We supply robots to builders of concrete-printing plants, who add their own pump, control cabinet and software. They need a six-axis concrete printing robot arm that lays walls bead by bead from the floor up. Some will also fit heavier heads for trowelling or milling, so the tool side must be standard. For smaller halls, a later version with about 0.4 m less reach should use the same main pieces.

The arm works in cement dust and mortar splash, and is rinsed daily with a low-pressure hose. Grit wears seals, so the seal of the slewing axis must be replaceable with the arm standing. The arm must hold its pose when the power fails. If it slews past its range at full speed, only a cheap, replaceable piece may suffer.

We are a foundry and machine works. Tooling for any one piece may cost €60,000 at most, and an assembly station has two fitters and a crane.

| Target or limit | Value |
|---|---|
| Yearly volume | 1,500 |
| Reach, slewing axis to wrist centre | 3.20 m |
| Payload at the tool flange, print head included | 150 kg |
| Wall height at 2.5 m radius, nozzle plumb | floor to 2.5 m |
| Slewing range | at least 300° |
| Speed of the three main axes | at least 80°/s |
| Path error at the nozzle | within 3 mm |
| Bead width | 20 to 40 mm |
| Mortar pressure | 6 bar |
| Mass without cabinet and pump | at most 2,000 kg |
| Bolted area on the floor | within 1.5 m across |
| Tool flange | ISO 9409-1-160 |
| Supplies | 400 V three-phase, air at 8 bar |
| Making cost without cabinet and pump | at most €35,000 |

**Design reasoning**

**What the reach and the wall ask**

I split the reach into 320 mm from the slewing axis to the shoulder, a 1,280 mm lower arm and a 1,592.5 mm forearm set 200 mm above the elbow. With the lower arm at its limit of 85°, the wrist centre reaches 3,200 mm.

With the nozzle plumb, its tip hangs 515 mm below the wrist centre and 430 mm in front of it. If the base stood on the floor, a 2.5 m wall at 2.5 m radius would need 2.84 m of the 2.885 m between shoulder and wrist. That is almost a straight arm. A 625 mm pedestal cuts it to 2.38 m.

The payload alone loads the elbow with 150 × 9.81 × 1.80 = 2.65 kNm. With the arm's own weight I estimate 4.9 kNm at the elbow and 12.5 kNm at the shoulder.

**Holding up the shoulder**

The shoulder drive gives 6.8 kNm at the motor's stall current of 21 A, and 6.8 × 18 / 21 = 5.8 kNm at the 18 A we allow it continuously, so something must carry the rest. A counterweight 0.7 m behind the joint would weigh 7,600 / (9.81 × 0.7) = 1,100 kg, which breaks the mass limit. A larger drive would need more than twice the motor torque and a larger reducer.

I use a spring balancer. Three nested coil springs pull a crank 215 mm from the joint. With the arm upright the crank points at the balancer's pivot, so the pull has no lever; leaning either way gives it one. At 85° the pull is about 37 kN on a 0.21 m lever, or 7.8 kNm, of which I count on 7.6. The motor is left with about 4.9 kNm.

**Six drives, three motor sizes**

Axes 1 to 3 each have the same 8 kW motor, which gives 25.5 Nm at 3,000 rpm.

- **Axis 1** carries no weight torque. Outstretched, I estimate an inertia of 3,600 kg m². The 9,800 Nm peak then reaches 100°/s in about 0.64 s.
- **Axis 2** has a 270:1 cycloidal reducer. At 90°/s its motor turns 4,050 rpm, under its 4,500 limit.
- **Axis 3** has 220:1. The reducer bears 4,900 Nm, but at 18 A the motor gives only 5.8 × 220 / 270 = 4.7 kNm.
- **Axes 4 and 5** each give 1,135 Nm. All 150 kg on the nozzle's line, 0.43 m from axis 5, would ask 633 Nm, plus the tilting unit's own weight.
- **Axis 6** gives 570 Nm. A 150 kg load centred 0.25 m off the axis asks 368 Nm. Twelve M10 screws hold the tool disc by friction: 12 × 36 kN × 0.12 × 0.04 m = 2,070 Nm, above the 1,850 Nm peak.

Axes 1, 2, 3 and 6 use bought cycloidal reducers with their own main bearings. Two more for axes 4 and 5 would be simple but dear, and axis 4 needs a hollow centre for cables. We cut gears ourselves, so these axes get spur trains of 56:1 and 140:1 with a common motor pinion. The teeth are case-hardened 16MnCr5, ground to keep the play small. The last mesh of axis 5 has 0.12 mm of play at 114 mm radius, which is 0.7 mm at the nozzle.

**Iron for the links**

Aluminium links would weigh 0.38 times as much for the same wall. They are also about 2.4 times less stiff, so at equal stiffness almost nothing is saved. Fourteen pieces are therefore sand-cast in ductile iron, and the long ones are cored hollow. The lower arm's wall is 11 mm.

The hollow forearm shaft runs in two angular-contact bearings. Its weakest ring, Ø150 over Ø132, sees about 30 MPa at 4 kNm.

The forearm is split by a 410 mm extension. Both its joints have the same spigot, screw circle and dowel place, so the wrist also fits straight onto the shaft. That gives the shorter version.

Three covers are gravity die-cast in A356. A pressure die for the gear case cover, over half a metre long, would hardly fit the tooling limit. The pedestal is welded from S235 plate, with its four pads machined after welding. Cable brackets and lids are laser-cut. Hose holders are printed in PETG, which needs no tool; a mould is the next saving to examine.

**Stopping an overrun**

At 100°/s the outstretched arm holds about 5.5 kJ. A rigid stop would pass that blow into the castings. I hang a Ø38 pin of 42CrMo4 under the frame, where it meets a block on the base just past 170°. It yields at about 94 kN and bends. Changing it means lifting the frame, because the pin is 224 mm long and has less than 160 mm of room below its socket and above it. Polyurethane dampers end axes 2, 3 and 5. Axes 4 and 6 have only the controller's limits.

**Keeping mortar out and cables alive**

One harness enters the base and lies there in a loop that winds with axis 1. It rises through the hollow reducer, crosses the open hubs of the lower arm and passes through the forearm shaft. Clamps or grommets hold it on both sides of the moving joints. In the wrist, a turn of cable round a hollow trunnion takes up axis 5.

The slewing seal sits in a raised collar under a rubber roof. It goes in from above, so it can be changed with the frame in place, once the harness is drawn out of the tube. A drilled drain empties the trough round the reducer sideways, through a boss in the base's wall to the outside. Led down through the base's cable room, its grit and water would reach the moving 400 V cables. Socket hoods are IP67, and the board cover lies on foam.

The mortar hose runs outside, where it can be cleaned, to a pinch valve and a stainless lance of 21 mm bore.

**The order of assembly**

The frame, with its reducer, is lowered onto the base and screwed from below. The lower arm follows. The balancer is closed under a press and hung between two cradles. Upper arm and wrist are built apart and bolted on. Then the harness is laid, covers are closed and the gear rooms filled with oil. Each motor is held by four screws.

**Check against the brief**

- **Volume, 1,500:** reusable patterns and dies suit it; capacity to be tested.
- **Two fitters and a crane:** not shown; the balancer needs a press besides, and the hours per arm must be taken from a trial build.
- **Reach:** met, 3,200 mm at the shoulder's limit.
- **Payload:** not met. At the flange, axis 3 needs an estimated 4,896 Nm; its reducer bears 4,900, but its motor lastingly gives only 4,700. A real head has its centre further out: 230 mm add 340 Nm and exceed the continuous rating, so a head of the full 150 kg may be held straight out with the forearm level only briefly. Axis 3 must take axis 2's reducer, which gives 5.8 kNm with the same motor at 18 A. It would cut into the forearm shaft 200 mm above the elbow, so the forearm must sit higher, in larger castings, and the loads on elbow and shoulder must be worked out again.
- **Wall height:** met by the arm's geometry, 3.18 m against 2.5 m at that radius, and down to the floor with the lower arm at 62° of its 85°. The outside hose follows printing moves, not the full joint ranges; its run is to be tested.
- **Slewing range:** met by the joint, 340° against 300°; how much of it the mortar hose can follow is to be tested.
- **Speed:** met by motors and gearing, 100, 90 and 90°/s against 80; lifting the full load at full stretch that fast is to be tested.
- **Path error and bead width:** to be tested.
- **Mortar pressure:** to be tested. A valve rated at 6 bar would have no reserve, and a plug can drive the pressure higher and burst the line. We therefore prescribe a cut-out at 7 bar for the buyer's pump, and rate the valve at 10 bar and the hose at 40. Whether this valve closes on 8 bar air, only 2 bar above the mortar and 1 bar above the cut-out, is to be tested.
- **Mass:** estimated at 1,640 kg; to be weighed.
- **Floor area:** met, Ø1,290 within 1.5 m.
- **Tool flange:** met, ISO 9409-1-160 with eleven M12 threads and a 12 mm pin hole on Ø160.
- **Supplies:** met for the 400 V motors and for the air unions, rated at 10 bar; for the pinch valve, 8 bar is still unproven, as said above.
- **Shorter version:** met, 410 mm less forearm, with a shorter harness; the hose rings, which otherwise stand on the extension, go on two tapped pads of the forearm shaft.
- **Seal change:** to be tested; the arm stays standing, but the harness must first be unplugged and drawn out of the tube.
- **Rinsing, holding by the six spring brakes, and overrun:** to be tested. A bent stop pin costs little, but the frame must be lifted to change it.
- **Tooling limit:** not costed; sand patterns and gravity dies serve it.
- **Making cost:** not costed. Shared motors, our own gears and iron castings serve it.

One more weak spot is the main motor cables. In the full bundle I estimate they bear 18.4 A, against 18 A at rated power and 21 A at stall. Long stalls would overheat them. As cabinet and software are the buyer's, we prescribe amplifiers that cap the lasting current at 18 A. That is only 2% under my estimate, so how warm the full bundle gets at 18 A is to be tested.

**What the full head still asks**

The larger elbow reducer, with the higher forearm and the larger castings it asks for, isn't in the model that follows. It holds up the release for the payload. For safety, so do the tests of the pinch valve and of the bundle's warmth.

design.py (build123d, millimetres) builds the pieces and their assembly, and ends with product, the parts list, where each made piece names the folder of its shop programs. Its other words: bodies: what moves as one, the first standing still; joins: how the copies of a body hold; joints: a tree, each at 0 in the pose drawn; loops: pins that close a linkage; couples: gears, screws, belts and cables; springs: their two ends; cables: drawn only; order: each copy with the way it comes from, and how far; show: about six seconds of the product at work; stands: false if it is held, hung or bolted down; mounted: what a wall, door or bench holds; yearly: how many are made in a year; spec: the ratings, loads, sizes and flows of such a product; drives: what moves each axis; tools: tool points with their payload; harnesses: wires and cables with their ends, holds and runs, cut to length. Part 1 of 5:

FILE: design.py
"""Six-axis robot, 150 kg at 3.20 m, on a pedestal, with a mortar lance for concrete printing.

Links are drawn with the lower arm upright and the forearm level: X forward, Y to the left, Z up, the origin on the link's own axis.
A place across an axis is (u, v): (y, z) across X, (x, z) across Y, (x, y) across Z. A third number on a corner is its radius.
"""
import math
from functools import cache
from typing import NamedTuple

from build123d import *


# ---------------------------------------------------------------- axes
SHOULDER_X, SHOULDER_Z, ARM_LENGTH, ELBOW_RISE, FOREARM_LENGTH, FLANGE_X = 320, 780, 1280, 200, 1592.5, 200
POSE = {1: 143, 2: 51, 3: -35, 4: 0, 5: -16, 6: 0}
RANGE = {1: (-170, 170), 2: (-65, 85), 3: (-180, 70), 4: (-300, 300), 5: (-130, 130), 6: (-360, 360)}
SPEED = {1: 100, 2: 90, 3: 90, 4: 170, 5: 120, 6: 190}
SHOULDER, ELBOW, BARREL, CENTRE = (SHOULDER_X, SHOULDER_Z), (0, ARM_LENGTH), (0, ELBOW_RISE), (0, 0)

# ---------------------------------------------------------------- standards
G_HALF, G_QUARTER = 20.955, 13.157  # ISO 228 G1/2 and G1/4
PITCH = {3: 0.5, 4: 0.7, 5: 0.8, 6: 1, 8: 1.25, 10: 1.5, 12: 1.75, 16: 2, 20: 2.5, 24: 3, G_HALF: 1.814, G_QUARTER: 1.337}
CLEARANCE = {3: 3.4, 4: 4.5, 5: 5.5, 6: 6.6, 8: 9, 10: 11, 12: 13.5, 16: 17.5, 20: 22, 24: 30}  # ISO 273; the feet have wide holes, as two pins place them
HEAD = {3: (5.5, 2.5), 4: (7, 3), 5: (8.5, 4), 6: (10, 5), 8: (13, 6), 10: (16, 8), 12: (18, 10), 16: (24, 14), 24: (36, 19)}  # ISO 4762: head, key
CLINCH = {4: (5.4, 7.9, 2), 5: (6.4, 8.7, 2), 6: (8.7, 11, 4)}  # self-clinching nuts: shank, body, height
WASHER, SPOT_FACE = {12: (13, 21, 2), 16: (17, 27, 3), 24: (25, 44, 4)}, 2  # hardened washers; the depth of their seats in a cast face
LEAD_IN, PILOT_PLAY, PRESS, DRILL_POINT = 0.8, 0.06, 0.05, 118
GEAR_PILOT_PLAY, SEAL_LEAD = 0.02, (2.75, 5)  # of pilots that centre a gear; the cone ahead of a seal's track, ISO 6194
DOWEL, CRADLE_DOWEL, GUIDE_PIN, SHIM, WEB_HOLE = (8, 20), (10, 40), (20, 50), 1, 32  # ISO 2338
SLOT_TRAVEL, EDGE_BREAK, RIM_BREAK = 2, 0.3, 0.5  # of a dowel to either side; of cut edges and of turned rims that a hand meets
KEY, KEY_SUNK, KEY_PLAY = (10, 8), 5, 0.3  # DIN 6885
WAYS = {"X": Vector(1, 0, 0), "Y": Vector(0, 1, 0), "Z": Vector(0, 0, 1)}


# ---------------------------------------------------------------- places and patterns
def sign(way):
    return -1 if way[0] == "-" else 1


def spot(way, level, at=CENTRE):
    u, v = at[:2]
    return Vector({"X": (level, u, v), "Y": (u, level, v), "Z": (u, v, level)}[way[-1]])


def facing(way, level, at=CENTRE):
    """The plane at that level and place whose normal points that way."""
    return Plane(spot(way, level, at), WAYS["Y" if way[-1] == "X" else "X"], WAYS[way[-1]] * sign(way))


def across(axis, level):
    """The sketch plane whose coordinates are (u, v)."""
    return facing("-Y" if axis == "Y" else axis, level)


def polar(r, angle, centre=CENTRE):
    return centre[0] + r * math.cos(math.radians(angle)), centre[1] + r * math.sin(math.radians(angle))


def ring(r, count, first=0, centre=CENTRE):
    return [polar(r, first + 360 * k / count, centre) for k in range(count)]


def swung(corners, angle, centre=CENTRE):
    return [(*polar(v, angle + 90, polar(u, angle, centre)), *rest) for u, v, *rest in corners]


def oblong(u0, u1, v0, v1, r=0):
    return [(u0, v0, r), (u1, v0, r), (u1, v1, r), (u0, v1, r)]


def tangent(a, b):
    """The way that the straight from circle a to circle b faces; a circle is (u, v, r)."""
    return math.degrees(math.atan2(b[1] - a[1], b[0] - a[0]) - math.acos((a[2] - b[2]) / math.dist(a[:2], b[:2])))


def between(a, b, inset, *shares):
    start, end = (polar(circle[2] - inset, tangent(a, b), circle) for circle in (a, b))
    return [tuple(p + (q - p) * share for p, q in zip(start, end)) for share in shares]


def square(size, r=0):
    return oblong(-size / 2, size / 2, -size / 2, size / 2, r)


class Holes(NamedTuple):
    """Like holes in the face at that level, which looks that way. A tapped blind hole is drilled three pitches past its thread."""
    way: str
    level: float
    spots: list
    d: float
    depth: float
    kind: str = "plain"  # plain, flat (bottomed), pointed (by the drill), reamed, tapped, blind (and tapped), or dowel (blind and reamed)

    @property
    def from_behind(self):
        return self._replace(way=("+" if sign(self.way) < 0 else "-") + self.way[-1], level=self.level - sign(self.way) * self.depth)


class Seat(NamedTuple):
    """A bored H7 seat with a lead-in, in the face at that level."""
    way: str
    level: float
    at: tuple
    d: float
    depth: float


class Slot(NamedTuple):
    """An H7 slot, d wide, in the face at that level; ends are the centres of its round ends."""
    way: str
    level: float
    ends: list
    d: float
    depth: float

    def outline(self, inset=0):
        return wrap([(*at, self.d / 2) for at in self.ends], inset)


def hole_and_slot(holes):
    """What a piece has for two dowels: a reamed hole that places it, and a slot along their line that only keeps it from turning."""
    (first, second), run_out = holes.spots, 1 if holes.kind == "reamed" else 0
    line = math.degrees(math.atan2(second[1] - first[1], second[0] - first[0]))
    return holes._replace(spots=[first]), Slot(holes.way, holes.level, ring(SLOT_TRAVEL, 2, line, second), holes.d, holes.depth + run_out)


class Screws(NamedTuple):
    """Like screws whose heads bear at that level and look that way; grip is what they clamp, their washer included."""
    way: str
    level: float
    spots: list
    d: int
    length: int
    grip: float
    washer: float = 0

    def on_washers(self, sunk=SPOT_FACE):
        """The same screws on hardened washers, whose seats are sunk so far into the face."""
        rise = WASHER[self.d][2] - sunk
        return self._replace(level=self.level + sign(self.way) * rise, grip=self.grip + rise, washer=WASHER[self.d][2])

    def through(self):
        return Holes(self.way, self.level - sign(self.way) * self.washer, self.spots, CLEARANCE[self.d], self.grip - self.washer)

    def spot_faces(self):
        return Holes(self.way, self.through().level + sign(self.way) * SPOT_FACE, self.spots, WASHER[self.d][1] + 3, SPOT_FACE, "flat")

    def washers(self, link):
        return [link * facing(*self.through()[:2], at).location * make_ring(*WASHER[self.d]) for at in self.spots]

    def tapped(self, wall=0):
        return Holes(self.way, self.level - sign(self.way) * self.grip, self.spots, self.d, wall or math.ceil(self.length - self.grip + 2 * PITCH[self.d]), "tapped" if wall else "blind")

    def clinched(self, sheet):
        return Holes(self.way, self.level - sign(self.way) * self.grip, self.spots, CLINCH[self.d][0], sheet).from_behind

    def on(self, link):
        return [link * facing(self.way, self.level, at).location * make_screw(self.d, self.length) for at in self.spots]

    def nuts(self, link, sheet):
        return [link * facing(*self.clinched(sheet)[:2], at).location * make_clinch_nut(self.d) for at in self.spots]


def gauge_seat(way, level, at):
    """A reamed calibration seat. Each axis has one on either link; at its zero both lie in one plane, and the pins of the gauge drop in."""
    return Holes(way, level, [at], 6, 8, "dowel")


DAMPER, DAMPER_FOOT, OVERRUN = (44, 56, 20), 8, 2  # a damper is met OVERRUN degrees past the range


class Dampers(NamedTuple):
    """Two dampers back to back on the +Y face at that level; their faces stand radially at these angles."""
    level: float
    centre: tuple
    r: float
    angles: tuple

    @property
    def screws(self):
        return Screws("+Y", self.level + DAMPER_FOOT, [swung([(self.r, side * DAMPER[0] / 2)], angle, self.centre)[0] for side, angle in zip((1, -1), self.angles)], 8, 20, DAMPER_FOOT)

    @property
    def beds(self):
        return [swung(oblong(self.r - 40, self.r + 45, *sorted((-side * 2, side * (DAMPER[0] + 0.5)))), angle, self.centre) for side, angle in zip((1, -1), self.angles)]

    @property
    def backing(self):
        """The level of the cast block between them, which takes the blow."""
        return self.level + DAMPER[2] - 2


class Motor(NamedTuple):
    """AC servo motor; its flange face is z = 0 and its shaft points down."""
    size: int
    length: int
    pilot: int
    bolt_square: int
    bolt: int
    flange: int
    shaft: int
    nose: int
    shank: int
    pilot_play: float

    def screws(self, way, level, at, angle=0):
        return Screws(way, level + sign(way) * self.flange, swung(square(self.bolt_square), angle, at), self.bolt, {12: 35, 10: 30, 8: 25}[self.bolt], self.flange)

    def seat(self, way, level, at):
        return Seat(way, level, at, self.pilot, MOTOR_PILOT + 1)


class Reducer(NamedTuple):
    """Two-stage cycloidal reducer with its own main bearings; its output face is z = 0 and its input side up."""
    output: int
    body: int
    flange: int
    flange_from: int
    flange_to: int
    length: int
    case_bolt: int
    case_spots: list
    output_bolt: int
    output_spots: list
    dowel_spots: list = []


class Gear(NamedTuple):
    module: float
    teeth: int
    start: float
    end: float
    phase: float = 0  # the angle of the first tooth
    shift: float = 0

    @property
    def pitch_r(self):
        return self.module * self.teeth / 2

    @property
    def tip_r(self):
        return self.pitch_r + self.module * (1 + self.shift)

    @property
    def root_r(self):
        return self.tip_r - 2.25 * self.module

    @property
    def thinning(self):
        """Each gear gives half of its mesh's backlash."""
        return max(BACKLASH * self.module, LEAST_BACKLASH) / 2


class Keys(NamedTuple):
    """Square-ended parallel keys at these angles in a wheel's seat; the keyseat's round ends lie beyond them."""
    seat: float
    start: float
    length: float
    angles: tuple

    @property
    def floor(self):
        return self.seat / 2 - KEY_SUNK

    @property
    def roof(self):
        return self.floor + KEY[1] + KEY_PLAY

    def on(self, link):
        return [link * Rot(0, 0, angle) * Pos(self.floor, 0, self.start) * make_key(self.length) for angle in self.angles]


class Strip(NamedTuple):
    """Bent sheet: the corners of its middle line across an axis, and the levels of its two edges."""
    axis: str
    line: list
    start: float
    end: float
    t: float


# ---------------------------------------------------------------- motors and reducers
MAIN_MOTOR = Motor(174, 250, 130, 140, 12, 18, 40, 24, 22, PILOT_PLAY)
ROLL_MOTOR = Motor(130, 235, 100, 102, 10, 16, 32, 15, 18, GEAR_PILOT_PLAY)
WRIST_MOTOR = Motor(110, 215, 80, 86, 8, 14, 30, 15, 18, GEAR_PILOT_PLAY)
MOTOR_PILOT, MOTOR_BOX, MOTOR_LID, SHANK_DEPTH, SOCKET_PITCH, SOCKET_HEIGHT = 4, 58, 10, 35, 34, 6
WRIST_SOCKET_Z, WRIST_SOCKET_PITCH = 20, 16
REDUCER_2 = Reducer(305, 345, 395, 40, 75, 170, 12, ring(186, 24, 7.5), 16, [polar(132, group + 12 * k) for group in (0, 90, 180, 270) for k in range(6)])
REDUCER_3 = Reducer(245, 280, 325, 35, 65, 155, 12, ring(151, 20, 9), 16, [polar(100, group + 16 * k) for group in (50, 170, 290) for k in range(6)])
DISC_SPOTS, DISC_DOWEL, DISC_DOWEL_SUNK = ring(40, 14), (10, 20), 11  # twelve screws grip with 2070 N m at a friction of 0.12, and two dowels keep the calibration
REDUCER_6 = Reducer(125, 155, 189, 19, 37, 84, 8, ring(86, 12, 15), 10, DISC_SPOTS[1:7] + DISC_SPOTS[8:], DISC_SPOTS[::7])
CARRIER_1_D, CASE_1_D, FLANGE_1_D, HOLLOW_1_D, CASE_1_R, CARRIER_1_Z, FLANGE_1_Z = 340, 400, 480, 140, 220, 180, (252, 285)
CENTRE_GEAR, PINION_1 = Gear(2, 186, 297, 317), Gear(2, 19, 297, 317)
RATIO = {1: 21, 2: 270, 3: 220, 6: 101}  # of the reducers

# ---------------------------------------------------------------- pedestal
FLOOR_FLANGE_D, PEDESTAL_D, PEDESTAL_WALL, SHELL_HEIGHT, PLATE, PAD_T = 1290, 940, 10, 560, 20, 25
PEDESTAL_HEIGHT = 2 * PLATE + SHELL_HEIGHT + PAD_T
FLOOR_BORE, TOP_RING_D, TOP_BORE, HAND_HOLE_D, HAND_HOLE_Z, HAND_HOLE_ANGLE, SEAM_ANGLE = 840, 930, 650, 150, 280, 188, 272
SEAM_GAP = 0.2  # degrees: the root of the shell's weld
ANCHORS, ANCHOR_LENGTH = ring(560, 16), 50
PAD_OUTLINE = [(328, -125, 8), (435, -125, 8), (460, 0, 400), (435, 125, 8), (328, 125, 8)]
PAD_HOLES = Holes("-Z", 0, [(370, -106), (370, 106)], 14, PAD_T)
DIAGONALS = (45, 135, 225, 315)
FOOT_R = 400
FOOT_BOLTS, GUIDE_PINS = [polar(FOOT_R, side * 7.5) for side in (-1, 1)], Holes("-Z", 0, ring(FOOT_R, 2, DIAGONALS[0]), GUIDE_PIN[0], GUIDE_PIN[1] - PAD_T + 3, "dowel")

# ---------------------------------------------------------------- base
SKIRT_R, SKIRT_Z, SHOULDER_LINE, RIB_TOP, NECK_TOP, FOOT_Z, FLOOR_Z, DUCT_X, RIB_COUNT = 370, 15, 135, 205, 249, (20, 55), (156, 185), -425, 24
BASE_SKIN = [(0, SKIRT_Z), (SKIRT_R, SKIRT_Z), (366, SHOULDER_LINE, 10), (318, 160, 20), (278, 200, 10), (247, 207, 8), (244, NECK_TOP, 3), (228, NECK_TOP, 3), (222, FLOOR_Z[1] - 5, 10), (190, FLOOR_Z[1] - 5), (186, FLOOR_Z[1]), (0, FLOOR_Z[1])]
BASE_ROOM = [(0, SKIRT_Z), (0, FLOOR_Z[0]), (168, FLOOR_Z[0]), (185, 164, 10), (234, 165, 12), (244, 180, 8), (281, 179, 10), (311, 150, 20), (355, 127, 10), (358, SKIRT_Z)]
FOOT_OUTLINE = [(150, 325), (182, 365, 10), (368, 368, 34), (365, 182, 10), (325, 150), (240, 240)]
TUBE_D, TUBE_BORE, TUBE_TRACK, TUBE_FLANGE_Z, TUBE_O_RING, SQUEEZED = 130, 120, (335, 372), CARRIER_1_Z - 5, (152, 3.5), 0.8
TUBE_SEAL = (TUBE_D, 160, 12)
BASE_SCREWS = Screws("+Z", FOOT_Z[1], [at for angle in DIAGONALS for at in swung(FOOT_BOLTS, angle)], 24, 100, FOOT_Z[1]).on_washers()
FOOT_HOLES = BASE_SCREWS.through()._replace(level=FOOT_Z[1], depth=FOOT_Z[1])  # cored
CARRIER_1_SCREWS = Screws("-Z", FLOOR_Z[0], ring(145, 18), 16, 50, CARRIER_1_Z - FLOOR_Z[0])
DRAIN_AT, DRAIN_Z, DRAIN_D, DRAIN_STEP = (0, 155), 168, 10, 210  # the oil of axis 1 runs down through the carrier and out between two ribs
DRAIN_PLUG = Holes("+Y", 336, [(0, DRAIN_Z)], G_HALF, 16, "blind")
DRAIN = [DRAIN_PLUG, Holes("+Y", DRAIN_PLUG.level, DRAIN_PLUG.spots, DRAIN_D + 6, DRAIN_PLUG.level - DRAIN_STEP, "pointed"),
         Holes("+Y", DRAIN_STEP, DRAIN_PLUG.spots, DRAIN_D, DRAIN_STEP - DRAIN_AT[1] + 7, "pointed"), Holes("+Z", CARRIER_1_Z, [DRAIN_AT], DRAIN_D - 1, CARRIER_1_Z - DRAIN_Z - 1, "pointed")]
NECK_DRAIN = Holes("-Y", -302, [(0, FLOOR_Z[1] - 1.5)], 8, 96)  # lets wash water out of the trough round the reducer, through a boss that keeps it from the cables
STOP_BLOCK_X, GAUGE_1_X, SHEET = (-320, -264), -30, 3
SYNC_OUTLINE = [(-19, 251, 3), (19, 251, 3), (19, 284, 6), (9, 300), (3, 300), (0, 294), (-3, 300), (-9, 300), (-19, 284, 6)]  # its notch meets that of the deck at the zero of axis 1
SYNC_SCREWS = Screws("-X", STOP_BLOCK_X[0] - SHEET, ring(10, 2, 0, (0, 260)), 5, 12, SHEET)
EYES = Holes("+Z", FOOT_Z[1], oblong(-342, 342, -322, 322), 20, FOOT_Z[1] - FOOT_Z[0], "tapped")
TOOLING_HOLES = Holes("+Z", FOOT_Z[1], [at for angle in DIAGONALS for at in swung([(456, -36), (456, 36)], angle)], 6.8, FOOT_Z[1] - FOOT_Z[0])  # for the machine's table
RIB_ANGLES = [angle for k in range(RIB_COUNT) if abs((angle := 360 * (k + 0.5) / RIB_COUNT) - 180) > 32]
RIB_HOLES = Holes("+Z", RIB_TOP, [polar(298, angle) for angle in RIB_ANGLES], 10, 14, "blind")  # for stops that narrow the range of axis 1
DUCT_HALF, DUCT_FLOOR, DUCT_ROOF = 170, 30, 189
BOTTOM_D, BOTTOM_Z = 640, 22
BOTTOM_SCREWS = Screws("-Z", BOTTOM_Z - SHEET, ring(308, 4, 45), 6, 16, SHEET)
BOX_X, BOX_Y, BOX_Z, BOX_T, BOX_CORNER, LID_EDGE = -598, 300, (SKIRT_Z, RIB_TOP), 2.5, (32, 45), -625
BOX = Strip("Z", [(x, side * y) for side in (1, -1) for x, y in [(BOX_X + BOX_T / 2, BOX_Y - 26), (BOX_X + BOX_T / 2, BOX_Y), (DUCT_X - BOX_CORNER[0], BOX_Y), (DUCT_X - BOX_T / 2, BOX_Y - BOX_CORNER[1])][::side]], *BOX_Z, BOX_T)
# the walls stand on the panel's floor, and the lid is screwed to its top flange
PANEL = Strip("Y", [(LID_EDGE + 1, RIB_TOP - BOX_T / 2), (BOX_X - BOX_T / 2, RIB_TOP - BOX_T / 2), (BOX_X - BOX_T / 2, BOX_Z[0] - BOX_T / 2), (DUCT_X, BOX_Z[0] - BOX_T / 2)], -BOX_Y - BOX_T / 2, BOX_Y + BOX_T / 2, BOX_T)
PANEL_X = BOX_X - BOX_T
BOX_SCREWS = Screws("-X", DUCT_X - BOX_T, oblong(-152, 152, 45, 165), 8, 16, BOX_T)
PANEL_SCREWS = Screws("-X", PANEL_X, oblong(16 - BOX_Y, BOX_Y - 16, 50, 172), 5, 8, BOX_T)
BLANKS, BLANK_SIZE = [(172, 112), (-22, 112)], (184, 156)
BLANK_SCREWS = Screws("-X", PANEL_X - BOX_T, [at for blank in BLANKS for at in swung(oblong(-82, 82, -68, 68), 0, blank)], 4, 8, BOX_T)
POWER_SOCKET, SIGNAL_SOCKET, EARTH_STUD, AIR_INLET = (-175, 112), (-238, 70), (-238, 150), (-232, 112)
SOCKET_SCREWS = Screws("-X", PANEL_X - 4, swung(oblong(-16, 16, -51.5, 51.5), 0, POWER_SOCKET), 4, 14, 4 + BOX_T)  # housing size 16B, EN 175301-801
EARTH_SCREW = Screws("-X", PANEL_X, [EARTH_STUD], 6, 12, BOX_T)
LID_OUTLINE = [(LID_EDGE, -BOX_Y - 8, 6), (DUCT_X - 30, -BOX_Y - 8, 10), (DUCT_X + 6, -BOX_Y + 45, 10), (DUCT_X + 6, -175, 6), (DUCT_X + 40, -165, 6), (DUCT_X + 40, 165, 6), (DUCT_X + 6, 175, 6), (DUCT_X + 6, BOX_Y - 45, 10), (DUCT_X - 30, BOX_Y + 8, 10), (LID_EDGE, BOX_Y + 8, 6)]
LID_SCREWS = Screws("+Z", RIB_TOP + BOX_T, [(DUCT_X + 22, y) for y in (-120, 0, 120)], 6, 12, BOX_T)
LID_EDGE_SCREWS = Screws("+Z", RIB_TOP + BOX_T, [(LID_EDGE + 9, y) for y in (-250, 250)], 5, 8, BOX_T)
BASE_SEATS = [Seat("+Z", FLOOR_Z[1], CENTRE, CARRIER_1_D, FLOOR_Z[1] - CARRIER_1_Z), Seat("+Z", CARRIER_1_Z, CENTRE, TUBE_O_RING[0] + 2 * SQUEEZED * TUBE_O_RING[1], CARRIER_1_Z - TUBE_FLANGE_Z),
              Seat("+Z", TUBE_FLANGE_Z, CENTRE, TUBE_D, TUBE_FLANGE_Z - FLOOR_Z[0])]
FOOT_PIN_HOLE, FOOT_PIN_SLOT = hole_and_slot(GUIDE_PINS)  # so that any base goes onto any pedestal
BASE_HOLES = [FOOT_HOLES, TOOLING_HOLES, FOOT_PIN_SLOT, BASE_SCREWS.spot_faces(), FOOT_PIN_HOLE, CARRIER_1_SCREWS.through(), EYES, BOTTOM_SCREWS.tapped(), BOX_SCREWS.tapped(), LID_SCREWS.tapped(),
              *DRAIN, NECK_DRAIN, SYNC_SCREWS.tapped(), gauge_seat("+Y", 245, (GAUGE_1_X, 232)), RIB_HOLES, Holes("+Z", FOOT_Z[1], ring(FOOT_R, 4, DIAGONALS[0]), 16, FOOT_Z[1]), Holes("-Y", -DUCT_HALF, [(-384, 140)], 6, 8, "blind")]

# ---------------------------------------------------------------- frame
RING_R, RING_Z, WELL_Z, DECK_Z, GEAR_ROOM_R, GEAR_ROOM_Z = 260, FLANGE_1_Z[1], 345, 385, 194, 328
DRUM_R, DRUM_FACE, MOTOR_2_Y, RECESS_Y, DECK_T = 215, -50, 120, 265, 45
MOTOR_1_ANGLE, MOTOR_1_TURN, MOTOR_WALL = 139, 30, 20
MOTOR_1_AT = polar(CENTRE_GEAR.pitch_r + PINION_1.pitch_r, MOTOR_1_ANGLE)
DECK_OUTLINE = [(-408, 112, 25), (-408, -25, 25), (-310, -120, 60), (-295, -446, 25), (-75, -446, 25), (-5, -335, 60), (110, -320, 40), (255, -195, 80), (335, -80, 40), (335, 60, 40), (0, 112, 20)]
DECK_ROOT = [(-225, 100, 20), (-255, -15, 20), (-218, -100, 60), (-178, -185, 20), (-75, -246, 20), (-5, -244, 60), (70, -246, 40), (180, -180, 80), (246, -70, 40), (250, 50, 40), (0, 100, 20)]
TOWER = [(WELL_Z - 8, 70, 300, 190), (400, 70, 345, 178), (520, 80, 425, 158), (640, 98, 505, 138), (SHOULDER_Z, 112, 526, 118)]  # z, rear x, front x, left y
TOWER_WALL, CAVE_TOP = 14, 660
DECK_POCKETS = [[(-392, 96, 12), (-392, -18, 12), (-300, -105, 8), (-276, -95, 8), (-276, 96, 12)], [(-292, -135, 8), (-281, -430, 12), (-194, -430, 12), (-194, -200, 12), (-250, -135, 12)],
                [(-180, -212, 6), (-180, -430, 12), (-84, -430, 12), (-18, -326, 20), (-18, -276, 12), (-100, -262, 60)]]
RECESS_OUTLINE = [(115, 345, 25), (295, 408, 25), (292, 525, 60), (255, 640, 20), (92, 640, 30), (48, 530, 60), (44, 345, 20)]
RECESS_ROOM = [(113, 366, 15), (274, 423, 15), (271, 522, 45), (240, 619, 12), (106, 619, 15), (69, 526, 45), (65, 366, 12)]
GUSSET_OUTLINE = [(60, WELL_Z), (60, 575), (-18, 525, 30), (-104, 372, 12), (-104, WELL_Z, 8)]
CAVE_Y, RECESS_FLOOR, RECESS_ENTRY_AT, RECESS_ENTRY_D = 74, 88, (185, 475), 130
# The stop pin is made to bend: it gives at 94 kN, 73 above the block's edge, and 46 degrees of bend take the 5.5 kJ of a full-speed overrun; its socket then bears 240 MPa.
STOP_PIN_AT, STOP_PIN_D, STOP_PIN_Z, STOP_BOSS_D, STOP_BOSS_Z = (292, 0), 38, (213, 437), 92, (WELL_Z, 433)
STOP_PIN_SEAT = Seat("-Z", STOP_BOSS_Z[0], STOP_PIN_AT, 45, STOP_BOSS_Z[1] - STOP_BOSS_Z[0])
STOP_PIN_SCREW = Screws("+X", STOP_PIN_AT[0] + 50, [(0, 372)], 10, 45, 50 - STOP_PIN_SEAT.d / 2)
# the seal of axis 1 goes into a raised collar from above, and a rubber ring on the tube roofs both
SEAL_COLLAR_D, SEAL_COLLAR_Z, ROOF_GAP, ROOF_WALL, RUBBER_SQUEEZE = 172, WELL_Z + 10, 2.5, 4, 0.5
TUBE_SEAL_SEAT = Seat("+Z", SEAL_COLLAR_Z, CENTRE, *TUBE_SEAL[1:])
TOP_LUG, HOSE_LUG, LUG_Y = (340, 1012), (62, 888), (45, 65)
CASE_1_SCREWS = Screws("+Z", WELL_Z, [polar(CASE_1_R, angle) for angle in (96, *range(180, 348, 12))], 16, 90, WELL_Z - RING_Z).on_washers()
FRONT_1_SCREWS = Screws("-Z", RING_Z - 16, [polar(CASE_1_R, angle) for angle in range(-12, 80, 13)], 16, 45, 16)  # under the tower they go in from below
OUTPUT_2_Y = DRUM_FACE - REDUCER_2.flange_to
CASE_2_SCREWS = Screws("-Y", OUTPUT_2_Y + REDUCER_2.flange_from, swung(REDUCER_2.case_spots, 0, SHOULDER), 12, 55, REDUCER_2.flange_to - REDUCER_2.flange_from)
MOTOR_1_SCREWS = MAIN_MOTOR.screws("+Z", DECK_Z, MOTOR_1_AT, MOTOR_1_TURN)
MOTOR_2_SCREWS = MAIN_MOTOR.screws("+Y", MOTOR_2_Y, SHOULDER)
GASKET, GASKET_SHEET = 1, 1.2  # squeezed and free
FOAM, FOAM_SHEET = 2, 3  # closed-cell NBR under the sheet covers, whose screws stand far apart
BOARD_COVER_T = 4
COVER_Y = RECESS_Y + FOAM + BOARD_COVER_T
BOARD_COVER_SCREWS = Screws("+Y", COVER_Y, [(57, 358), (283, 418), (281, 522), (246, 629), (101, 629), (59, 528)], 6, 14, FOAM + BOARD_COVER_T)
BRAKE_BOARD_AT, BRAKE_BOARD, BUTTON_PITCH = (120, 462), (66, 150), 20
SERIAL_BOARD_AT, SERIAL_BOARD, BOARD_T, STANDOFF = (175, 579), (126, 66), 1.6, 14
BRAKE_BOARD_HOLES, SERIAL_BOARD_HOLES = [(u, v) for u in (-27, 27) for v in (-68, 0, 68)], oblong(-58, 58, -28, 28)
BOARD_POSTS = swung(BRAKE_BOARD_HOLES, 0, BRAKE_BOARD_AT) + swung(SERIAL_BOARD_HOLES, 0, SERIAL_BOARD_AT)
BOARD_SCREWS = Screws("-Y", COVER_Y - STANDOFF - BOARD_T, BOARD_POSTS, 3, 8, BOARD_T)
BATTERY_AT, BATTERY_LID, BATTERY_WINDOW = (228, 462), (62, 76), (38, 60)
BATTERY_SCREWS = Screws("+Y", COVER_Y + FOAM + BOX_T, ring(25, 2, 0, BATTERY_AT), 4, 10, FOAM + BOX_T)
GUARD, GUARD_T, FINGER_SLOT = (34, 156), 10, (20, 122)
GUARD_SCREWS = Screws("+Y", COVER_Y + GASKET + GUARD_T, ring(70, 2, 90, BRAKE_BOARD_AT), 4, 16, GASKET + GUARD_T)
FRAME_BOSSES = Holes("+Y", RECESS_Y, [(18, 515), (18, 385), (-55, 385), (-90, 361)], 12, 14, "blind")
SPARE_PORT = Holes("+Z", BOARD_COVER_T, [(135, 595)], 16, BOARD_COVER_T, "tapped")  # for a seventh axis
# axis 1 is filled from the well up to the plug in the ring, where its first gears dip 6 mm
FILL_PLUG = Holes("+Z", WELL_Z - SPOT_FACE, [(-120, -5)], G_HALF, WELL_Z - SPOT_FACE - GEAR_ROOM_Z, "tapped")
FRAME_PLUGS = [Holes("+Y", RING_R + 6, [(10, 313)], G_HALF, 76, "tapped"), Holes("+Y", MOTOR_2_Y, [polar(116, angle, SHOULDER) for angle in (75, 105, 270)], G_HALF, MOTOR_WALL, "tapped")]
CRADLE_FOOT = 30
RIGHT_CRADLE_SCREWS = Screws("+Z", DECK_Z + CRADLE_FOOT, [(-262 + 50 * k, -345) for k in range(4)], 16, 50, CRADLE_FOOT).on_washers()
LEFT_CRADLE_SCREWS = Screws("+Z", DECK_Z + CRADLE_FOOT, [(-378 + 28 * k, 80) for k in range(4)], 16, 50, CRADLE_FOOT).on_washers()
LEFT_DOWELS, RIGHT_DOWELS = (Holes("-Z", DECK_Z, spots, CRADLE_DOWEL[0], CRADLE_FOOT, "reamed") for spots in ([(-393, 63), (-274, 66)], [(-237, -345), (-137, -345)]))
(LEFT_DOWEL, LEFT_SLOT), (RIGHT_DOWEL, RIGHT_SLOT) = hole_and_slot(LEFT_DOWELS), hole_and_slot(RIGHT_DOWELS)
DECK_DOWELS = Holes("+Z", DECK_Z, LEFT_DOWELS.spots + RIGHT_DOWELS.spots, CRADLE_DOWEL[0], 14, "dowel")

# cable brackets: a foot with two screws, a riser and a T-shaped head, to which a rubber-lined saddle clamps the harness
BUNDLE = {"trunk": 32, "arm": 25, "boards": 21, "forearm": 15, "wrist": 8.5}
BRACKET_FOOT, BRACKET_RISER, LOW, TALL, SLOPED = 46, -22, 26, 86, 0
BRACKET_HEAD, SADDLE_WIDTH, SADDLE_WALL, DECK_TONGUE_ANGLE, DECK_TONGUE, DECK_WINDOW = (24, 68), 20, 3, 55, 128, oblong(-62, -26, -11, 11, 3)
SADDLE_SCREWS = Screws("+Z", SADDLE_WALL, ring(27, 2, 90), 5, 10, SADDLE_WALL)
BRACKET_T, BRACKET_WIDTH = {LOW: 4, TALL: 5, SLOPED: 5}, {LOW: 24, TALL: 30, SLOPED: 44}
BRACKET_SPOTS = [(BRACKET_RISER - 20, 0), (BRACKET_RISER - 36, 0)]


def bracket_head(height):
    """The middle of the head's top face."""
    half = BRACKET_T[height] / 2
    return Pos(BRACKET_RISER, 0, half) * Rot(0, -DECK_TONGUE_ANGLE, 0) * Pos(DECK_TONGUE, 0, half) if height == SLOPED else Pos(0, 0, height)


class Bracket(NamedTuple):
    """A cable bracket on the face at that level; at is the middle of its head, which points along angle."""
    way: str
    level: float
    at: tuple
    angle: float
    height: int
    bundle: str

    @property
    def screws(self):
        return Screws(self.way, self.level + sign(self.way) * BRACKET_T[self.height], swung(BRACKET_SPOTS, self.angle, self.at), 6, 12, BRACKET_T[self.height])

    @property
    def place(self):
        return Plane(spot(self.way, self.level, self.at), spot(self.way, 0, polar(1, self.angle)), WAYS[self.way[-1]] * sign(self.way)).location


BASE_BRACKET = Bracket("+Z", DUCT_FLOOR, (-345, -85), -30, LOW, "trunk")  # in the duct, within reach from the open box
BASE_HOLES.append(BASE_BRACKET.screws.tapped(DUCT_FLOOR - SKIRT_Z).from_behind)
WELL_BRACKET = Bracket("+Z", WELL_Z, (125, -8), 180, TALL, "trunk")
DECK_BRACKET = Bracket("+Z", DECK_Z, (75, -305), 0, SLOPED, "arm")
LUG_HOLES = [Holes("+Y", LUG_Y[1], [at], d, LUG_Y[1] - LUG_Y[0]) for at, d in ((TOP_LUG, 16), (HOSE_LUG, CLEARANCE[8]))]
GAUGE_2 = (0, 240)  # the gauge pin of axis 2 passes the lifting lug
FRAME_SEATS = [Seat("-Z", RING_Z, CENTRE, CASE_1_D, 11), TUBE_SEAL_SEAT, MAIN_MOTOR.seat("+Z", DECK_Z, MOTOR_1_AT),
               Seat("-Y", DRUM_FACE, SHOULDER, REDUCER_2.body, 16), MAIN_MOTOR.seat("+Y", MOTOR_2_Y, SHOULDER)]
FRAME_HOLES = [*LUG_HOLES, CASE_1_SCREWS.spot_faces(), CASE_1_SCREWS.through().from_behind, FRONT_1_SCREWS.tapped(), CASE_2_SCREWS.tapped(), MOTOR_1_SCREWS.tapped(), MOTOR_2_SCREWS.tapped(), BOARD_COVER_SCREWS.tapped(), FRAME_BOSSES, *FRAME_PLUGS,
               RIGHT_CRADLE_SCREWS.tapped(), LEFT_CRADLE_SCREWS.tapped(), DECK_DOWELS, STOP_PIN_SCREW.through()._replace(depth=STOP_PIN_SCREW.grip + 2), Holes("+Y", DECK_OUTLINE[0][1], [(-336, 358), (-336, 376)], 6, 8, "blind"), WELL_BRACKET.screws.tapped(), DECK_BRACKET.screws.tapped(),
               Holes("+Z", WELL_Z, FILL_PLUG.spots, 30, SPOT_FACE, "flat"), FILL_PLUG, gauge_seat("+Y", RING_R - 2, (GAUGE_1_X, 305)),
               gauge_seat("+Y", LUG_Y[1], *swung([GAUGE_2], 0, SHOULDER))._replace(depth=LUG_Y[1] - LUG_Y[0], kind="reamed")]

# ---------------------------------------------------------------- balancer: X along the rod, the origin between the trunnions
PIVOT, BALANCER_Y, CRANK = (-349, 638), -194, (-210, -45)
CRANK_AT = swung([CRANK], -POSE[2], SHOULDER)[0]
BALANCER_SPAN = math.dist(PIVOT, CRANK_AT)
BALANCER_TILT = math.degrees(math.atan2(CRANK_AT[1] - PIVOT[1], CRANK_AT[0] - PIVOT[0]))
CAN_R, CAN_BORE_R, CAN_FLANGE_R, CAN_REAR, CAN_FRONT, SPRING_SEAT, CAN_NOSE, GUIDE_D = 168, 159, 197, -185, 360, 344, 374, 100
TRUNNION_D, TRUNNION_Y, EAR_T, EAR_R, CAN_LUG, CAN_LUG_T = 60, (182, 204), 68, 68, (72, 216), 16
ROD_D, ROD_LENGTH, PISTON_T, PISTON_HUB, LINK_NECK, LINK_R, LINK_T = 50, 556, 16, 38, 76, 47, 36
ROD_START = BALANCER_SPAN - LINK_NECK - ROD_LENGTH
# The ear is tightened on its milled face at 350 N m, to 73 kN or twice the pull, against the flats of the rod's head; the two are then drilled for a spring pin
ROD_FLATS, ROD_PIN, ROD_PIN_X = 65, (3.6, 6, LINK_T), 27
SPRING_LENGTH = SPRING_SEAT - ROD_START - PISTON_T
# three nested springs pull with 14 kN with the arm upright and 37 kN at 85 degrees: outside diameter, wire, active coils, free length
SPRINGS = {"Outer": (306, 26, 6, 675), "Middle": (246, 23, 7, 620), "Inner": (192, 19, 9, 590)}
SPRING_NAMES = [f"{which} spring" for which in SPRINGS]
END_COVER_T, GUIDE_FLANGE, GUIDE_LENGTH, BUSH = 12, 16, 220, (50, 55, 40)
END_COVER_SCREWS = Screws("-X", CAN_REAR - END_COVER_T, [polar(178, group + 18 * k) for group in (0, 120, 240) for k in (-1, 0, 1)], 12, 35, END_COVER_T)
SERVICE_COVER_SCREWS = Screws("-X", CAN_REAR - END_COVER_T - 5, ring(88, 4, 10), 10, 16, 5)
GUIDE_SCREWS = Screws("+X", CAN_NOSE + GUIDE_FLANGE, ring(72, 4, 45), 10, 30, GUIDE_FLANGE)
CAN_SEATS = [Seat("+X", CAN_NOSE, CENTRE, GUIDE_D, CAN_NOSE - SPRING_SEAT)]
CAN_HOLES = [END_COVER_SCREWS.tapped(), GUIDE_SCREWS.tapped(), Holes("+Y", CAN_LUG_T / 2, [CAN_LUG], 9, CAN_LUG_T)]
LEFT_EAR, RIGHT_EAR, EAR_WALL = [(*PIVOT, EAR_R), (-312, 400, 42), (-268, 440, 42)], [(*PIVOT, EAR_R), (-235, 420, 45), (-180, 430, 45)], 36
CRADLE_BOSSES = [(-323, 562), (-272, 560), (-296, 502), (-245, 502)]
CRADLE_BEARING, LINK_BEARING, LINK_SHAFT_D, CAP_D = (60, 110, 22), (35, 72, 28), 30, 100  # 6212 and BS2-2207

# ---------------------------------------------------------------- lower arm
# z, rear x, front x, right y, left y
ARM_ROWS = [(0, -166, 166, -338, -128), (100, -146, 212, -340, -128), (210, -114, 232, -340, -129), (340, -102, 229, -340, -134), (480, -106, 214, -340, -146), (620, -113, 198, -340, -164),
            (760, -121, 184, -340, -186), (900, -130, 171, -339, -201), (1030, -137, 161, -337, -204), (1160, -143, 152, -334, -204), (ARM_LENGTH, -146, 146, -330, -204)]
ARM_WALL, HUB_2_R, HUB_3_R, HUB_2_BORE_R, HUB_3_BORE_R, HUB_PILOT, OUTPUT_3_Y = 11, 172, 152, 150, 128, 5, -205
HUB_2_FLOOR, HUB_3_FLOOR, CRANK_R, CRANK_Y, CRANK_SLOT, CRANK_LAND = OUTPUT_2_Y - 28, OUTPUT_3_Y - 24, 50, (-264, -124), 23, 48
ARM_WINDOWS, ARM_WINDOW = [(35, 562), (23, 800)], (72, 104)
ARM_STUDS = {-148: [(-24, 500), (110, 495)], -170: [(-30, 660), (98, 655)]}  # by the level of their root
ARM_PADS, ARM_BOSS, ARM_PAD_Y, REAR_BOSS = [(48, 560), (28, 1080)], (100, 785), -346, Holes("-X", -156, [(-265, 1160)], 10, 12, "blind")
ARM_POCKETS = [(-336, -20, [(34, 270), (119, 243)]), (-332, 0, [(-24, 1080), (80, 1080)])]  # floor, angle, places
ARM_LUG, PLATE_PAD = [(100, 1180, 5), (142, 1204, 5), (138, 1146, 5)], oblong(-274, -240, 630, 700, 8)
OUTPUT_2_SCREWS = Screws("-Y", HUB_2_FLOOR, REDUCER_2.output_spots, 16, 55, OUTPUT_2_Y - HUB_2_FLOOR).on_washers()
OUTPUT_3_SCREWS = Screws("-Y", HUB_3_FLOOR, swung(REDUCER_3.output_spots, 0, ELBOW), 16, 50, OUTPUT_3_Y - HUB_3_FLOOR).on_washers()
LINK_SHAFT_HEAD = (66, 6)
LINK_SHAFT_SCREWS = Screws("-Y", CRANK_Y[0] - LINK_SHAFT_HEAD[1], ring(25, 2, 90, CRANK), 6, 16, LINK_SHAFT_HEAD[1])
DAMPERS = {2: Dampers(-30, CENTRE, 258, (46, 103)), 3: Dampers(-200, ELBOW, 212, (248, 292))}
HUB_2_BRACKET, HUB_3_BRACKET = Bracket("-Y", HUB_2_FLOOR, (30, 85), 90, TALL, "arm"), Bracket("-Y", HUB_3_FLOOR, (0, ARM_LENGTH - 62), 270, LOW, "arm")
ARM_SEATS = [Seat("+Y", OUTPUT_2_Y + HUB_PILOT, CENTRE, REDUCER_2.output, HUB_PILOT), Seat("+Y", OUTPUT_3_Y + HUB_PILOT, ELBOW, REDUCER_3.output, HUB_PILOT)]
ARM_HOLES = [OUTPUT_2_SCREWS.spot_faces(), OUTPUT_2_SCREWS.through(), OUTPUT_3_SCREWS.spot_faces(), OUTPUT_3_SCREWS.through(),
             Holes("-Y", CRANK_Y[0], [CRANK], LINK_SHAFT_D, CRANK_Y[1] - CRANK_Y[0], "reamed"), LINK_SHAFT_SCREWS.tapped(), DAMPERS[2].screws.tapped(), DAMPERS[3].screws.tapped(),
             HUB_2_BRACKET.screws.tapped(), HUB_3_BRACKET.screws.tapped(), Holes("-Y", ARM_PAD_Y, [ARM_BOSS, *(at for pad in ARM_PADS for at in ring(16, 2, 0, pad))], 8, 9, "blind"), REAR_BOSS,
             *(Holes("-Y", floor, [at for pocket in pockets for at in ring(14, 2, 90 + angle, pocket)], 10, ARM_WALL + 2, "tapped") for floor, angle, pockets in ARM_POCKETS),
             gauge_seat("+Y", DAMPERS[2].backing, GAUGE_2), gauge_seat("-X", 1 - HUB_3_R, (-216, ARM_LENGTH))]

# The spur gears of axes 4 and 5 have ground flanks and 0.08 to 0.12 of backlash a mesh, of which the pilots' run-out takes 0.026 and 12 K of warmth 0.02.
PRESSURE_ANGLE, BACKLASH, LEAST_BACKLASH, SHIFT = 25, 0.04, 0.08, 0.25  # BACKLASH in modules
MOTOR_PINION, ROLL_ANGLE = Gear(1.5, 15, -52, -27, 0, SHIFT), -7
ROLL_WHEEL, ROLL_PINION, ROLL_MAIN = Gear(1.5, 114, 19, 41, 0, -SHIFT), Gear(2.5, 15, 41, 81, 0, SHIFT), Gear(2.5, 111, 40, 78, -ROLL_ANGLE, -SHIFT)
ROLL_SHAFT_AT = polar(ROLL_MAIN.pitch_r + ROLL_PINION.pitch_r, ROLL_ANGLE, BARREL)
MOTOR_4_AT = polar(ROLL_WHEEL.pitch_r + MOTOR_PINION.pitch_r, ROLL_ANGLE, ROLL_SHAFT_AT)
ELBOW_FACE, MOTOR_3_Y, ELBOW_R, BARREL_R, BARREL_FRONT = OUTPUT_3_Y + REDUCER_3.flange_to, -10, 170, 138, 290
MOTOR_4_X, CASE_FLOOR, CASE_FACE, CASE_CEILING, CASE_BACK, CASE_RIM = -95, -120, -150, -188, -212, 27
GEAR_CASE = [(*BARREL, 178), (303, 135, 55), (303, 240, 55)]  # circles that the outline wraps
FRONT_BEARING, REAR_BEARING, FRONT_SEAL, REAR_SEAL, SHAFT_BEARING = (180, 225, 22), (150, 190, 20), (200, 230, 15), (100, 120, 12), (25, 47, 15)
CAGE_ROOM = (41, 2)  # the cage of a 32005 stands proud of its cup, and asks for a shoulder of 40 to 42 and for 3 of room, the shim included
SHAFT_SEAT, SHAFT_SHIM, ROLL_SHIM = (SHAFT_BEARING[1], SHAFT_BEARING[2] + SHIM), (CAGE_ROOM[0], SHAFT_BEARING[1], SHIM), (REAR_BEARING[0], 162, SHIM)
SHAFT_END, COVER_WALL, CABLE_COVER_WALL, ELBOW_SEAT = -108, 8, 4, 36
BEARING_BOSS_D, COVER_RIB = 66, 12
CASE_3_SCREWS = Screws("-Y", OUTPUT_3_Y + REDUCER_3.flange_from, REDUCER_3.case_spots, 12, 50, REDUCER_3.flange_to - REDUCER_3.flange_from)
MOTOR_3_SCREWS = MAIN_MOTOR.screws("+Y", MOTOR_3_Y, CENTRE)
MOTOR_4_SCREWS = ROLL_MOTOR.screws("+X", MOTOR_4_X, MOTOR_4_AT)
CASE_COVER_SCREWS = Screws("-X", CASE_FACE - 22, [*(polar(165, angle, BARREL) for angle in range(74, 290, 37)), *between(*GEAR_CASE[:2], 13, 0.15, 0.55), polar(42, -40, GEAR_CASE[1]), polar(42, 37, GEAR_CASE[2]),
                                                  *between(GEAR_CASE[2], GEAR_CASE[0], 13, 0.3, 0.65)], 10, 40, 22)
GUIDE_RING, WASHER_6 = (172, 84, 24), (6.4, 18, 1.6)

GUIDE_RING_SCREWS = Screws("-X", CASE_BACK - GUIDE_RING[2] - WASHER_6[2], ring(75, 3, 0, BARREL), 6, 35, GUIDE_RING[2] + WASHER_6[2])
CASE_PLUGS = Holes("-X", CASE_BACK, [(280, 235), (-62, 104)], G_HALF, 14, "tapped")
ELBOW_PLUGS, AIR_STUD = Holes("+Y", MOTOR_3_Y, [polar(113, angle) for angle in (0, 270)], G_HALF, 52, "tapped"), Holes("-Z", 56, [(248, 0)], 6, 10, "blind")
CASE_DOWELS = Holes("-X", CASE_FACE, [polar(165, 166, BARREL), (345, 188)], DOWEL[0], DOWEL[1] / 2, "dowel")
BARREL_BOSSES = Holes("+Y", 132, [(20, 285), (120, 285)], 10, 12, "blind")
ELBOW_EARS = [[(side * 62, -128, 15), (side * 108, -92, 15)] for side in (-1, 1)]
ELBOW_EAR_HOLES = Holes("+Y", MOTOR_3_Y + 2, [at for ear in ELBOW_EARS for at in ear], 10, 14, "blind")
TOP_BRACKET, SIDE_BRACKET, UNDER_BRACKET = Bracket("+Z", 344, (215, 40), 90, LOW, "arm"), Bracket("+Y", 144, (215, 165), 270, LOW, "arm"), Bracket("-Z", 60, (-172, 268), 180, LOW, "forearm")
HOUSING_SEATS = [Seat("-Y", ELBOW_FACE, CENTRE, REDUCER_3.body, ELBOW_SEAT), MAIN_MOTOR.seat("+Y", MOTOR_3_Y, CENTRE), ROLL_MOTOR.seat("+X", MOTOR_4_X, MOTOR_4_AT),
                 Seat("+X", BARREL_FRONT, BARREL, *FRONT_SEAL[1:]), Seat("+X", BARREL_FRONT - FRONT_SEAL[2], BARREL, *FRONT_BEARING[1:]),
                 Seat("-X", CASE_FLOOR, BARREL, REAR_BEARING[1], SHAFT_END + SHIM + REAR_BEARING[2] - CASE_FLOOR), Seat("-X", CASE_FLOOR, ROLL_SHAFT_AT, *SHAFT_SEAT),
                 Seat("-X", CASE_FLOOR, MOTOR_4_AT, ROLL_MOTOR.pilot, MOTOR_4_X - CASE_FLOOR)]
HOUSING_HOLES = [CASE_3_SCREWS.tapped(), MOTOR_3_SCREWS.tapped(), MOTOR_4_SCREWS.tapped(), ELBOW_PLUGS, AIR_STUD, CASE_DOWELS, CASE_COVER_SCREWS.tapped(), *(bracket.screws.tapped() for bracket in (TOP_BRACKET, SIDE_BRACKET, UNDER_BRACKET)),
                 BARREL_BOSSES, ELBOW_EAR_HOLES, gauge_seat("-X", -ELBOW_R, (-124, 0)), gauge_seat("+Z", ELBOW_RISE + BARREL_R + 0.5, (248, 0))]
CASE_COVER_SEATS = [Seat("+X", CASE_CEILING, ROLL_SHAFT_AT, *SHAFT_SEAT), Seat("-X", CASE_BACK, BARREL, *REAR_SEAL[1:])]
CASE_COVER_DOWEL, CASE_COVER_SLOT = hole_and_slot(CASE_DOWELS._replace(way="+X", spots=CASE_DOWELS.spots[::-1], depth=CASE_DOWELS.depth + 2))  # the hole is the one nearer the bearing
CASE_COVER_HOLES = [CASE_COVER_SCREWS.through(), GUIDE_RING_SCREWS.tapped(), CASE_COVER_SLOT, CASE_PLUGS, CASE_COVER_DOWEL, Holes("-X", CASE_BACK, ring(104, 4, 45, BARREL), 6, 3, "pointed")]

# ---------------------------------------------------------------- forearm
EXTENSION_X, TUBE_R, JOINT_R, JOINT_T, SPIGOT_D, SPIGOT, WHEEL_PILOT_D = (640, 1050), 95, 120, 22, 176, 5, 96
WHEEL_PILOT, WHEEL_O_RING = 10, (WHEEL_PILOT_D, 2.5)  # it keeps the oil of axis 4 out of the cable bore
WHEEL_O_RING_SEAT = Seat("-X", SHAFT_END, CENTRE, WHEEL_PILOT_D + 2 * SQUEEZED * WHEEL_O_RING[1], 3.3)
HATCH_X, HATCH_Y = 412, 112
HATCH_OUTLINE = [(-86, 0, 20), (-46, -46, 20), (58, -46, 20), (80, -24, 16), (80, 24, 16), (58, 46, 20), (-46, 46, 20)]
HATCH_SCREWS = [Screws(way, sign(way) * (HATCH_Y + SHEET), swung([(-66, 0), (68, -15), (68, 15)], 0, (HATCH_X, 0)), 6, 12, SHEET) for way in ("+Y", "-Y")]
JOINT_SPOTS = [polar(107, group + 16 * k) for group in DIAGONALS for k in (-1, 0, 1)]
EXTENSION_SCREWS = Screws("-X", EXTENSION_X[0] - JOINT_T, JOINT_SPOTS, 12, 45, JOINT_T).on_washers(0)
WRIST_SCREWS = Screws("-X", EXTENSION_X[1] - JOINT_T, JOINT_SPOTS, 12, 45, JOINT_T).on_washers(0)
JOINT_DOWELS = [Holes("-X", x, [(0, 107)], DOWEL[0], DOWEL[1] / 2, "dowel") for x in EXTENSION_X]
JOINT_SLOTS = [Slot("+X", dowel.level, ring(SLOT_TRAVEL, 2, 90, *dowel.spots), dowel.d, dowel.depth + 2) for dowel in JOINT_DOWELS]  # radial, as the spigot centres the joint
TUBE_PAD_AT, TUBE_PAD_Y = (560, 0), 104  # without the extension, the hose rings stand here
ROLL_MAIN_SCREWS = Screws("-X", SHAFT_END - ROLL_MAIN.end, ring(60, 16), 8, 100, ROLL_MAIN.end)
COLLAR_R, COLLAR_T, RING_PAD_Y = 132, 50, 136
RING_STUDS = [Holes(way, sign(way) * RING_PAD_Y, [(EXTENSION_X[0] + COLLAR_T / 2, 0)], 8, 16, "blind") for way in ("+Y", "-Y")]
COLLAR_HOLE, COLLAR_HOLE_ANGLES = Holes("+Y", COLLAR_R, RING_STUDS[0].spots, 6, 8, "blind"), (-37, 37)
SHAFT_HOLES = [JOINT_SLOTS[0], ROLL_MAIN_SCREWS.tapped(), EXTENSION_SCREWS.through(), *(screws.tapped(19) for screws in HATCH_SCREWS),
               *(Holes(way, sign(way) * TUBE_PAD_Y, ring(11, 2, 0, TUBE_PAD_AT), 6, 9, "blind") for way in ("+Y", "-Y")),
               *(Holes(way, sign(way) * TUBE_PAD_Y, [TUBE_PAD_AT], 8, 9, "blind") for way in ("+Y", "-Y")), gauge_seat("+Z", 125, (303, 0))]
EXTENSION_HOLES = [JOINT_SLOTS[1], EXTENSION_SCREWS.tapped(), WRIST_SCREWS.through(), *RING_STUDS, JOINT_DOWELS[0]]

FORK_X = EXTENSION_X[1] - FOREARM_LENGTH
TILT_R, TILT_HALF, TILT_PILOT, MOTOR_6_X, OUTPUT_6_X = 95, 92, 8, 20, 172
TILT_O_RING = (95, 2.5)  # squeezed between each hub's cone and the corner of its seat, outside the screws
TILT_MAIN, TILT_PINION = Gear(3, 76, TILT_PILOT + 33, TILT_PILOT + 66, 180 + POSE[5]), Gear(3, 16, 17, 51, 180 / 16)
TILT_WHEEL, MIDDLE_PINION, MIDDLE_WHEEL = Gear(2, 92, 51, 73), Gear(2, 22, 41, 73), Gear(1.5, 106, 19, 41, 0, -SHIFT)
TILT_SHAFT_AT = (-TILT_MAIN.pitch_r - TILT_PINION.pitch_r, 0)
MIDDLE_SHAFT_AT = (TILT_SHAFT_AT[0] - TILT_WHEEL.pitch_r - MIDDLE_PINION.pitch_r, 0)
MOTOR_5_AT = (MIDDLE_SHAFT_AT[0] - MIDDLE_WHEEL.pitch_r - MOTOR_PINION.pitch_r, 0)
GAP, THROAT_X, CHEEK_FLOOR, GEAR_FACE, GEAR_CEILING, GEAR_BACK, GEAR_RIM, CABLE_FACE, CABLE_BACK = 98, -262, 123, -150, -183, -208, 23, 135, 178
GEAR_CHEEK, CABLE_CHEEK, CHEEK_WEB = [(0, 0, 145), (-355, 0, 92)], [(0, 0, 108), (-400, 0, 104)], 107
TILT_BEARING, TILT_SEAL, TILT_SHIM = (100, 140, 20), (100, 120, 8), (100, 112, SHIM)
TILT_JOURNAL, TILT_SHOULDER = CHEEK_FLOOR - TILT_HALF + TILT_PILOT, CHEEK_FLOOR - TILT_BEARING[2]
DAMPERS[5] = Dampers(-GAP, CENTRE, 148, (158, 202))
TILT_LUG_ANGLE, TILT_LUG_R, TILT_LUG_T = DAMPERS[5].angles[0] - RANGE[5][1] - OVERRUN, (108, 148), 20  # the lug's flanks meet the dampers flat
GEAR_DOWELS = Holes("-Y", GEAR_FACE, [polar(133, -84), polar(80, 163, GEAR_CHEEK[1])], DOWEL[0], DOWEL[1] / 2, "dowel")
COVER_PLUGS, TILT_PLUG = Holes("+Y", CABLE_BACK, [(-175, -32), (-175, 32)], 12, COVER_WALL, "tapped"), Holes("+Z", TILT_R + 2, [(105, 0)], G_QUARTER, 19, "tapped")
COVER_PLUG_HEAD = (16, 2)  # it is tightened on the cable cover, and its lip seals the connection box
MOTOR_5_SCREWS = WRIST_MOTOR.screws("+Y", -GAP, MOTOR_5_AT)
GEAR_COVER_SCREWS = Screws("-Y", GEAR_FACE - 26, [*(polar(133, 24 * k) for k in range(-4, 5)), *((-80 - 62 * k, side * (122.5 - 9.4 * k)) for side in (-1, 1) for k in range(5)),
                                                   *(polar(80, 180 + 34 * k, GEAR_CHEEK[1]) for k in range(-2, 3))], 8, 40, 26)
CABLE_COVER_SCREWS = Screws("+Y", CABLE_FACE + 14, [(96, 0), *((x, side * z) for side in (-1, 1) for x, z in ((-20, 96), (-170, 94), (-330, 93), (-465, 65)))], 8, 25, 14)
GEAR_PLUGS = Holes("-Y", GEAR_BACK, [(-200, 45), (-80, -68)], G_QUARTER, 14, "tapped")
TILT_MAIN_SCREWS = Screws("-Y", TILT_PILOT - TILT_HALF - 55, ring(38, 10, 18), 12, 70, 55)
TRUNNION_LENGTH, TRUNNION_BORE = 45, 62
TRUNNION_SCREWS = Screws("+Y", TILT_HALF - TILT_PILOT + 30, ring(41, 6, 30), 8, 40, 30)  # sunk clear of the cable
# The cable cheek is the sealed connection box of motors 5 and 6: a grommet shuts it toward the forearm, and a boot carries it on through the trunnion to the side of motor 6.
# The plugs pass the boot's mouth, which a split grommet then shuts, and the boot passes the trunnion
NECK_HOLE, NECK_WALL, NECK_X = 62, 8, FORK_X + 16
BOOT_SEAT = Seat("+Y", TILT_HALF - TILT_PILOT, CENTRE, 60, 21)
BOOT_R, BOOT_WALL, BOOT_WEB, BOOT_MOUTH, BOOT_END = 18, 2.5, (BOOT_SEAT.level - 10, BOOT_SEAT.level - 5), 30, 112
CASE_6_SCREWS = Screws("+X", OUTPUT_6_X - REDUCER_6.flange_from, REDUCER_6.case_spots, 8, 30, REDUCER_6.flange_to - REDUCER_6.flange_from)
MOTOR_6_SCREWS = WRIST_MOTOR.screws("-X", MOTOR_6_X, CENTRE)
CHEEK_BRACKET = Bracket("+Y", CHEEK_WEB + 6, (-195, 0), 0, LOW, "wrist")
TILT_FRONT = OUTPUT_6_X - REDUCER_6.flange_to
FORK_SEATS = [Seat("-X", FORK_X, CENTRE, SPIGOT_D, SPIGOT + 1), WRIST_MOTOR.seat("+Y", -GAP, MOTOR_5_AT), *(Seat(way, sign(way) * CHEEK_FLOOR, CENTRE, *TILT_BEARING[1:]) for way in ("+Y", "-Y")),
              *(Seat(way, sign(way) * TILT_SHOULDER, CENTRE, *TILT_SEAL[1:]) for way in ("+Y", "-Y")), *(Seat("-Y", -CHEEK_FLOOR, at, *SHAFT_SEAT) for at in (TILT_SHAFT_AT, MIDDLE_SHAFT_AT)),
              Seat("-Y", -CHEEK_FLOOR, MOTOR_5_AT, WRIST_MOTOR.pilot, CHEEK_FLOOR - GAP)]
FORK_HOLES = [WRIST_SCREWS._replace(level=WRIST_SCREWS.level - FOREARM_LENGTH).tapped(), GEAR_COVER_SCREWS.tapped(), CABLE_COVER_SCREWS.tapped(), MOTOR_5_SCREWS.tapped(), GEAR_DOWELS, DAMPERS[5].screws.tapped(), CHEEK_BRACKET.screws.tapped(),
              JOINT_DOWELS[1]._replace(level=FORK_X), gauge_seat("+Z", CABLE_CHEEK[0][2], (0, 114))]
GEAR_COVER_SEATS = [Seat("+Y", GEAR_CEILING, at, *SHAFT_SEAT) for at in (TILT_SHAFT_AT, MIDDLE_SHAFT_AT)]
GEAR_COVER_DOWEL, GEAR_COVER_SLOT = hole_and_slot(GEAR_DOWELS._replace(way="+Y", depth=GEAR_DOWELS.depth + 2))
GEAR_COVER_HOLES = [GEAR_COVER_SCREWS.through(), GEAR_COVER_SLOT, GEAR_PLUGS, GEAR_COVER_DOWEL,
                    Holes("-Y", GEAR_BACK + 2, ring(20, 2, 0, TILT_SHAFT_AT) + ring(20, 2, 90, MIDDLE_SHAFT_AT), 6, 1, "pointed"), Holes("-Y", GEAR_BACK, [(-98, 44), (-98, -44), (-196, -14)], 6, 3, "pointed")]
CABLE_COVER_HOLES = [CABLE_COVER_SCREWS.through(), COVER_PLUGS, Holes("+Y", CABLE_BACK, ring(42, 2, 90, (-150, 0)), 6, 0.5, "pointed")]
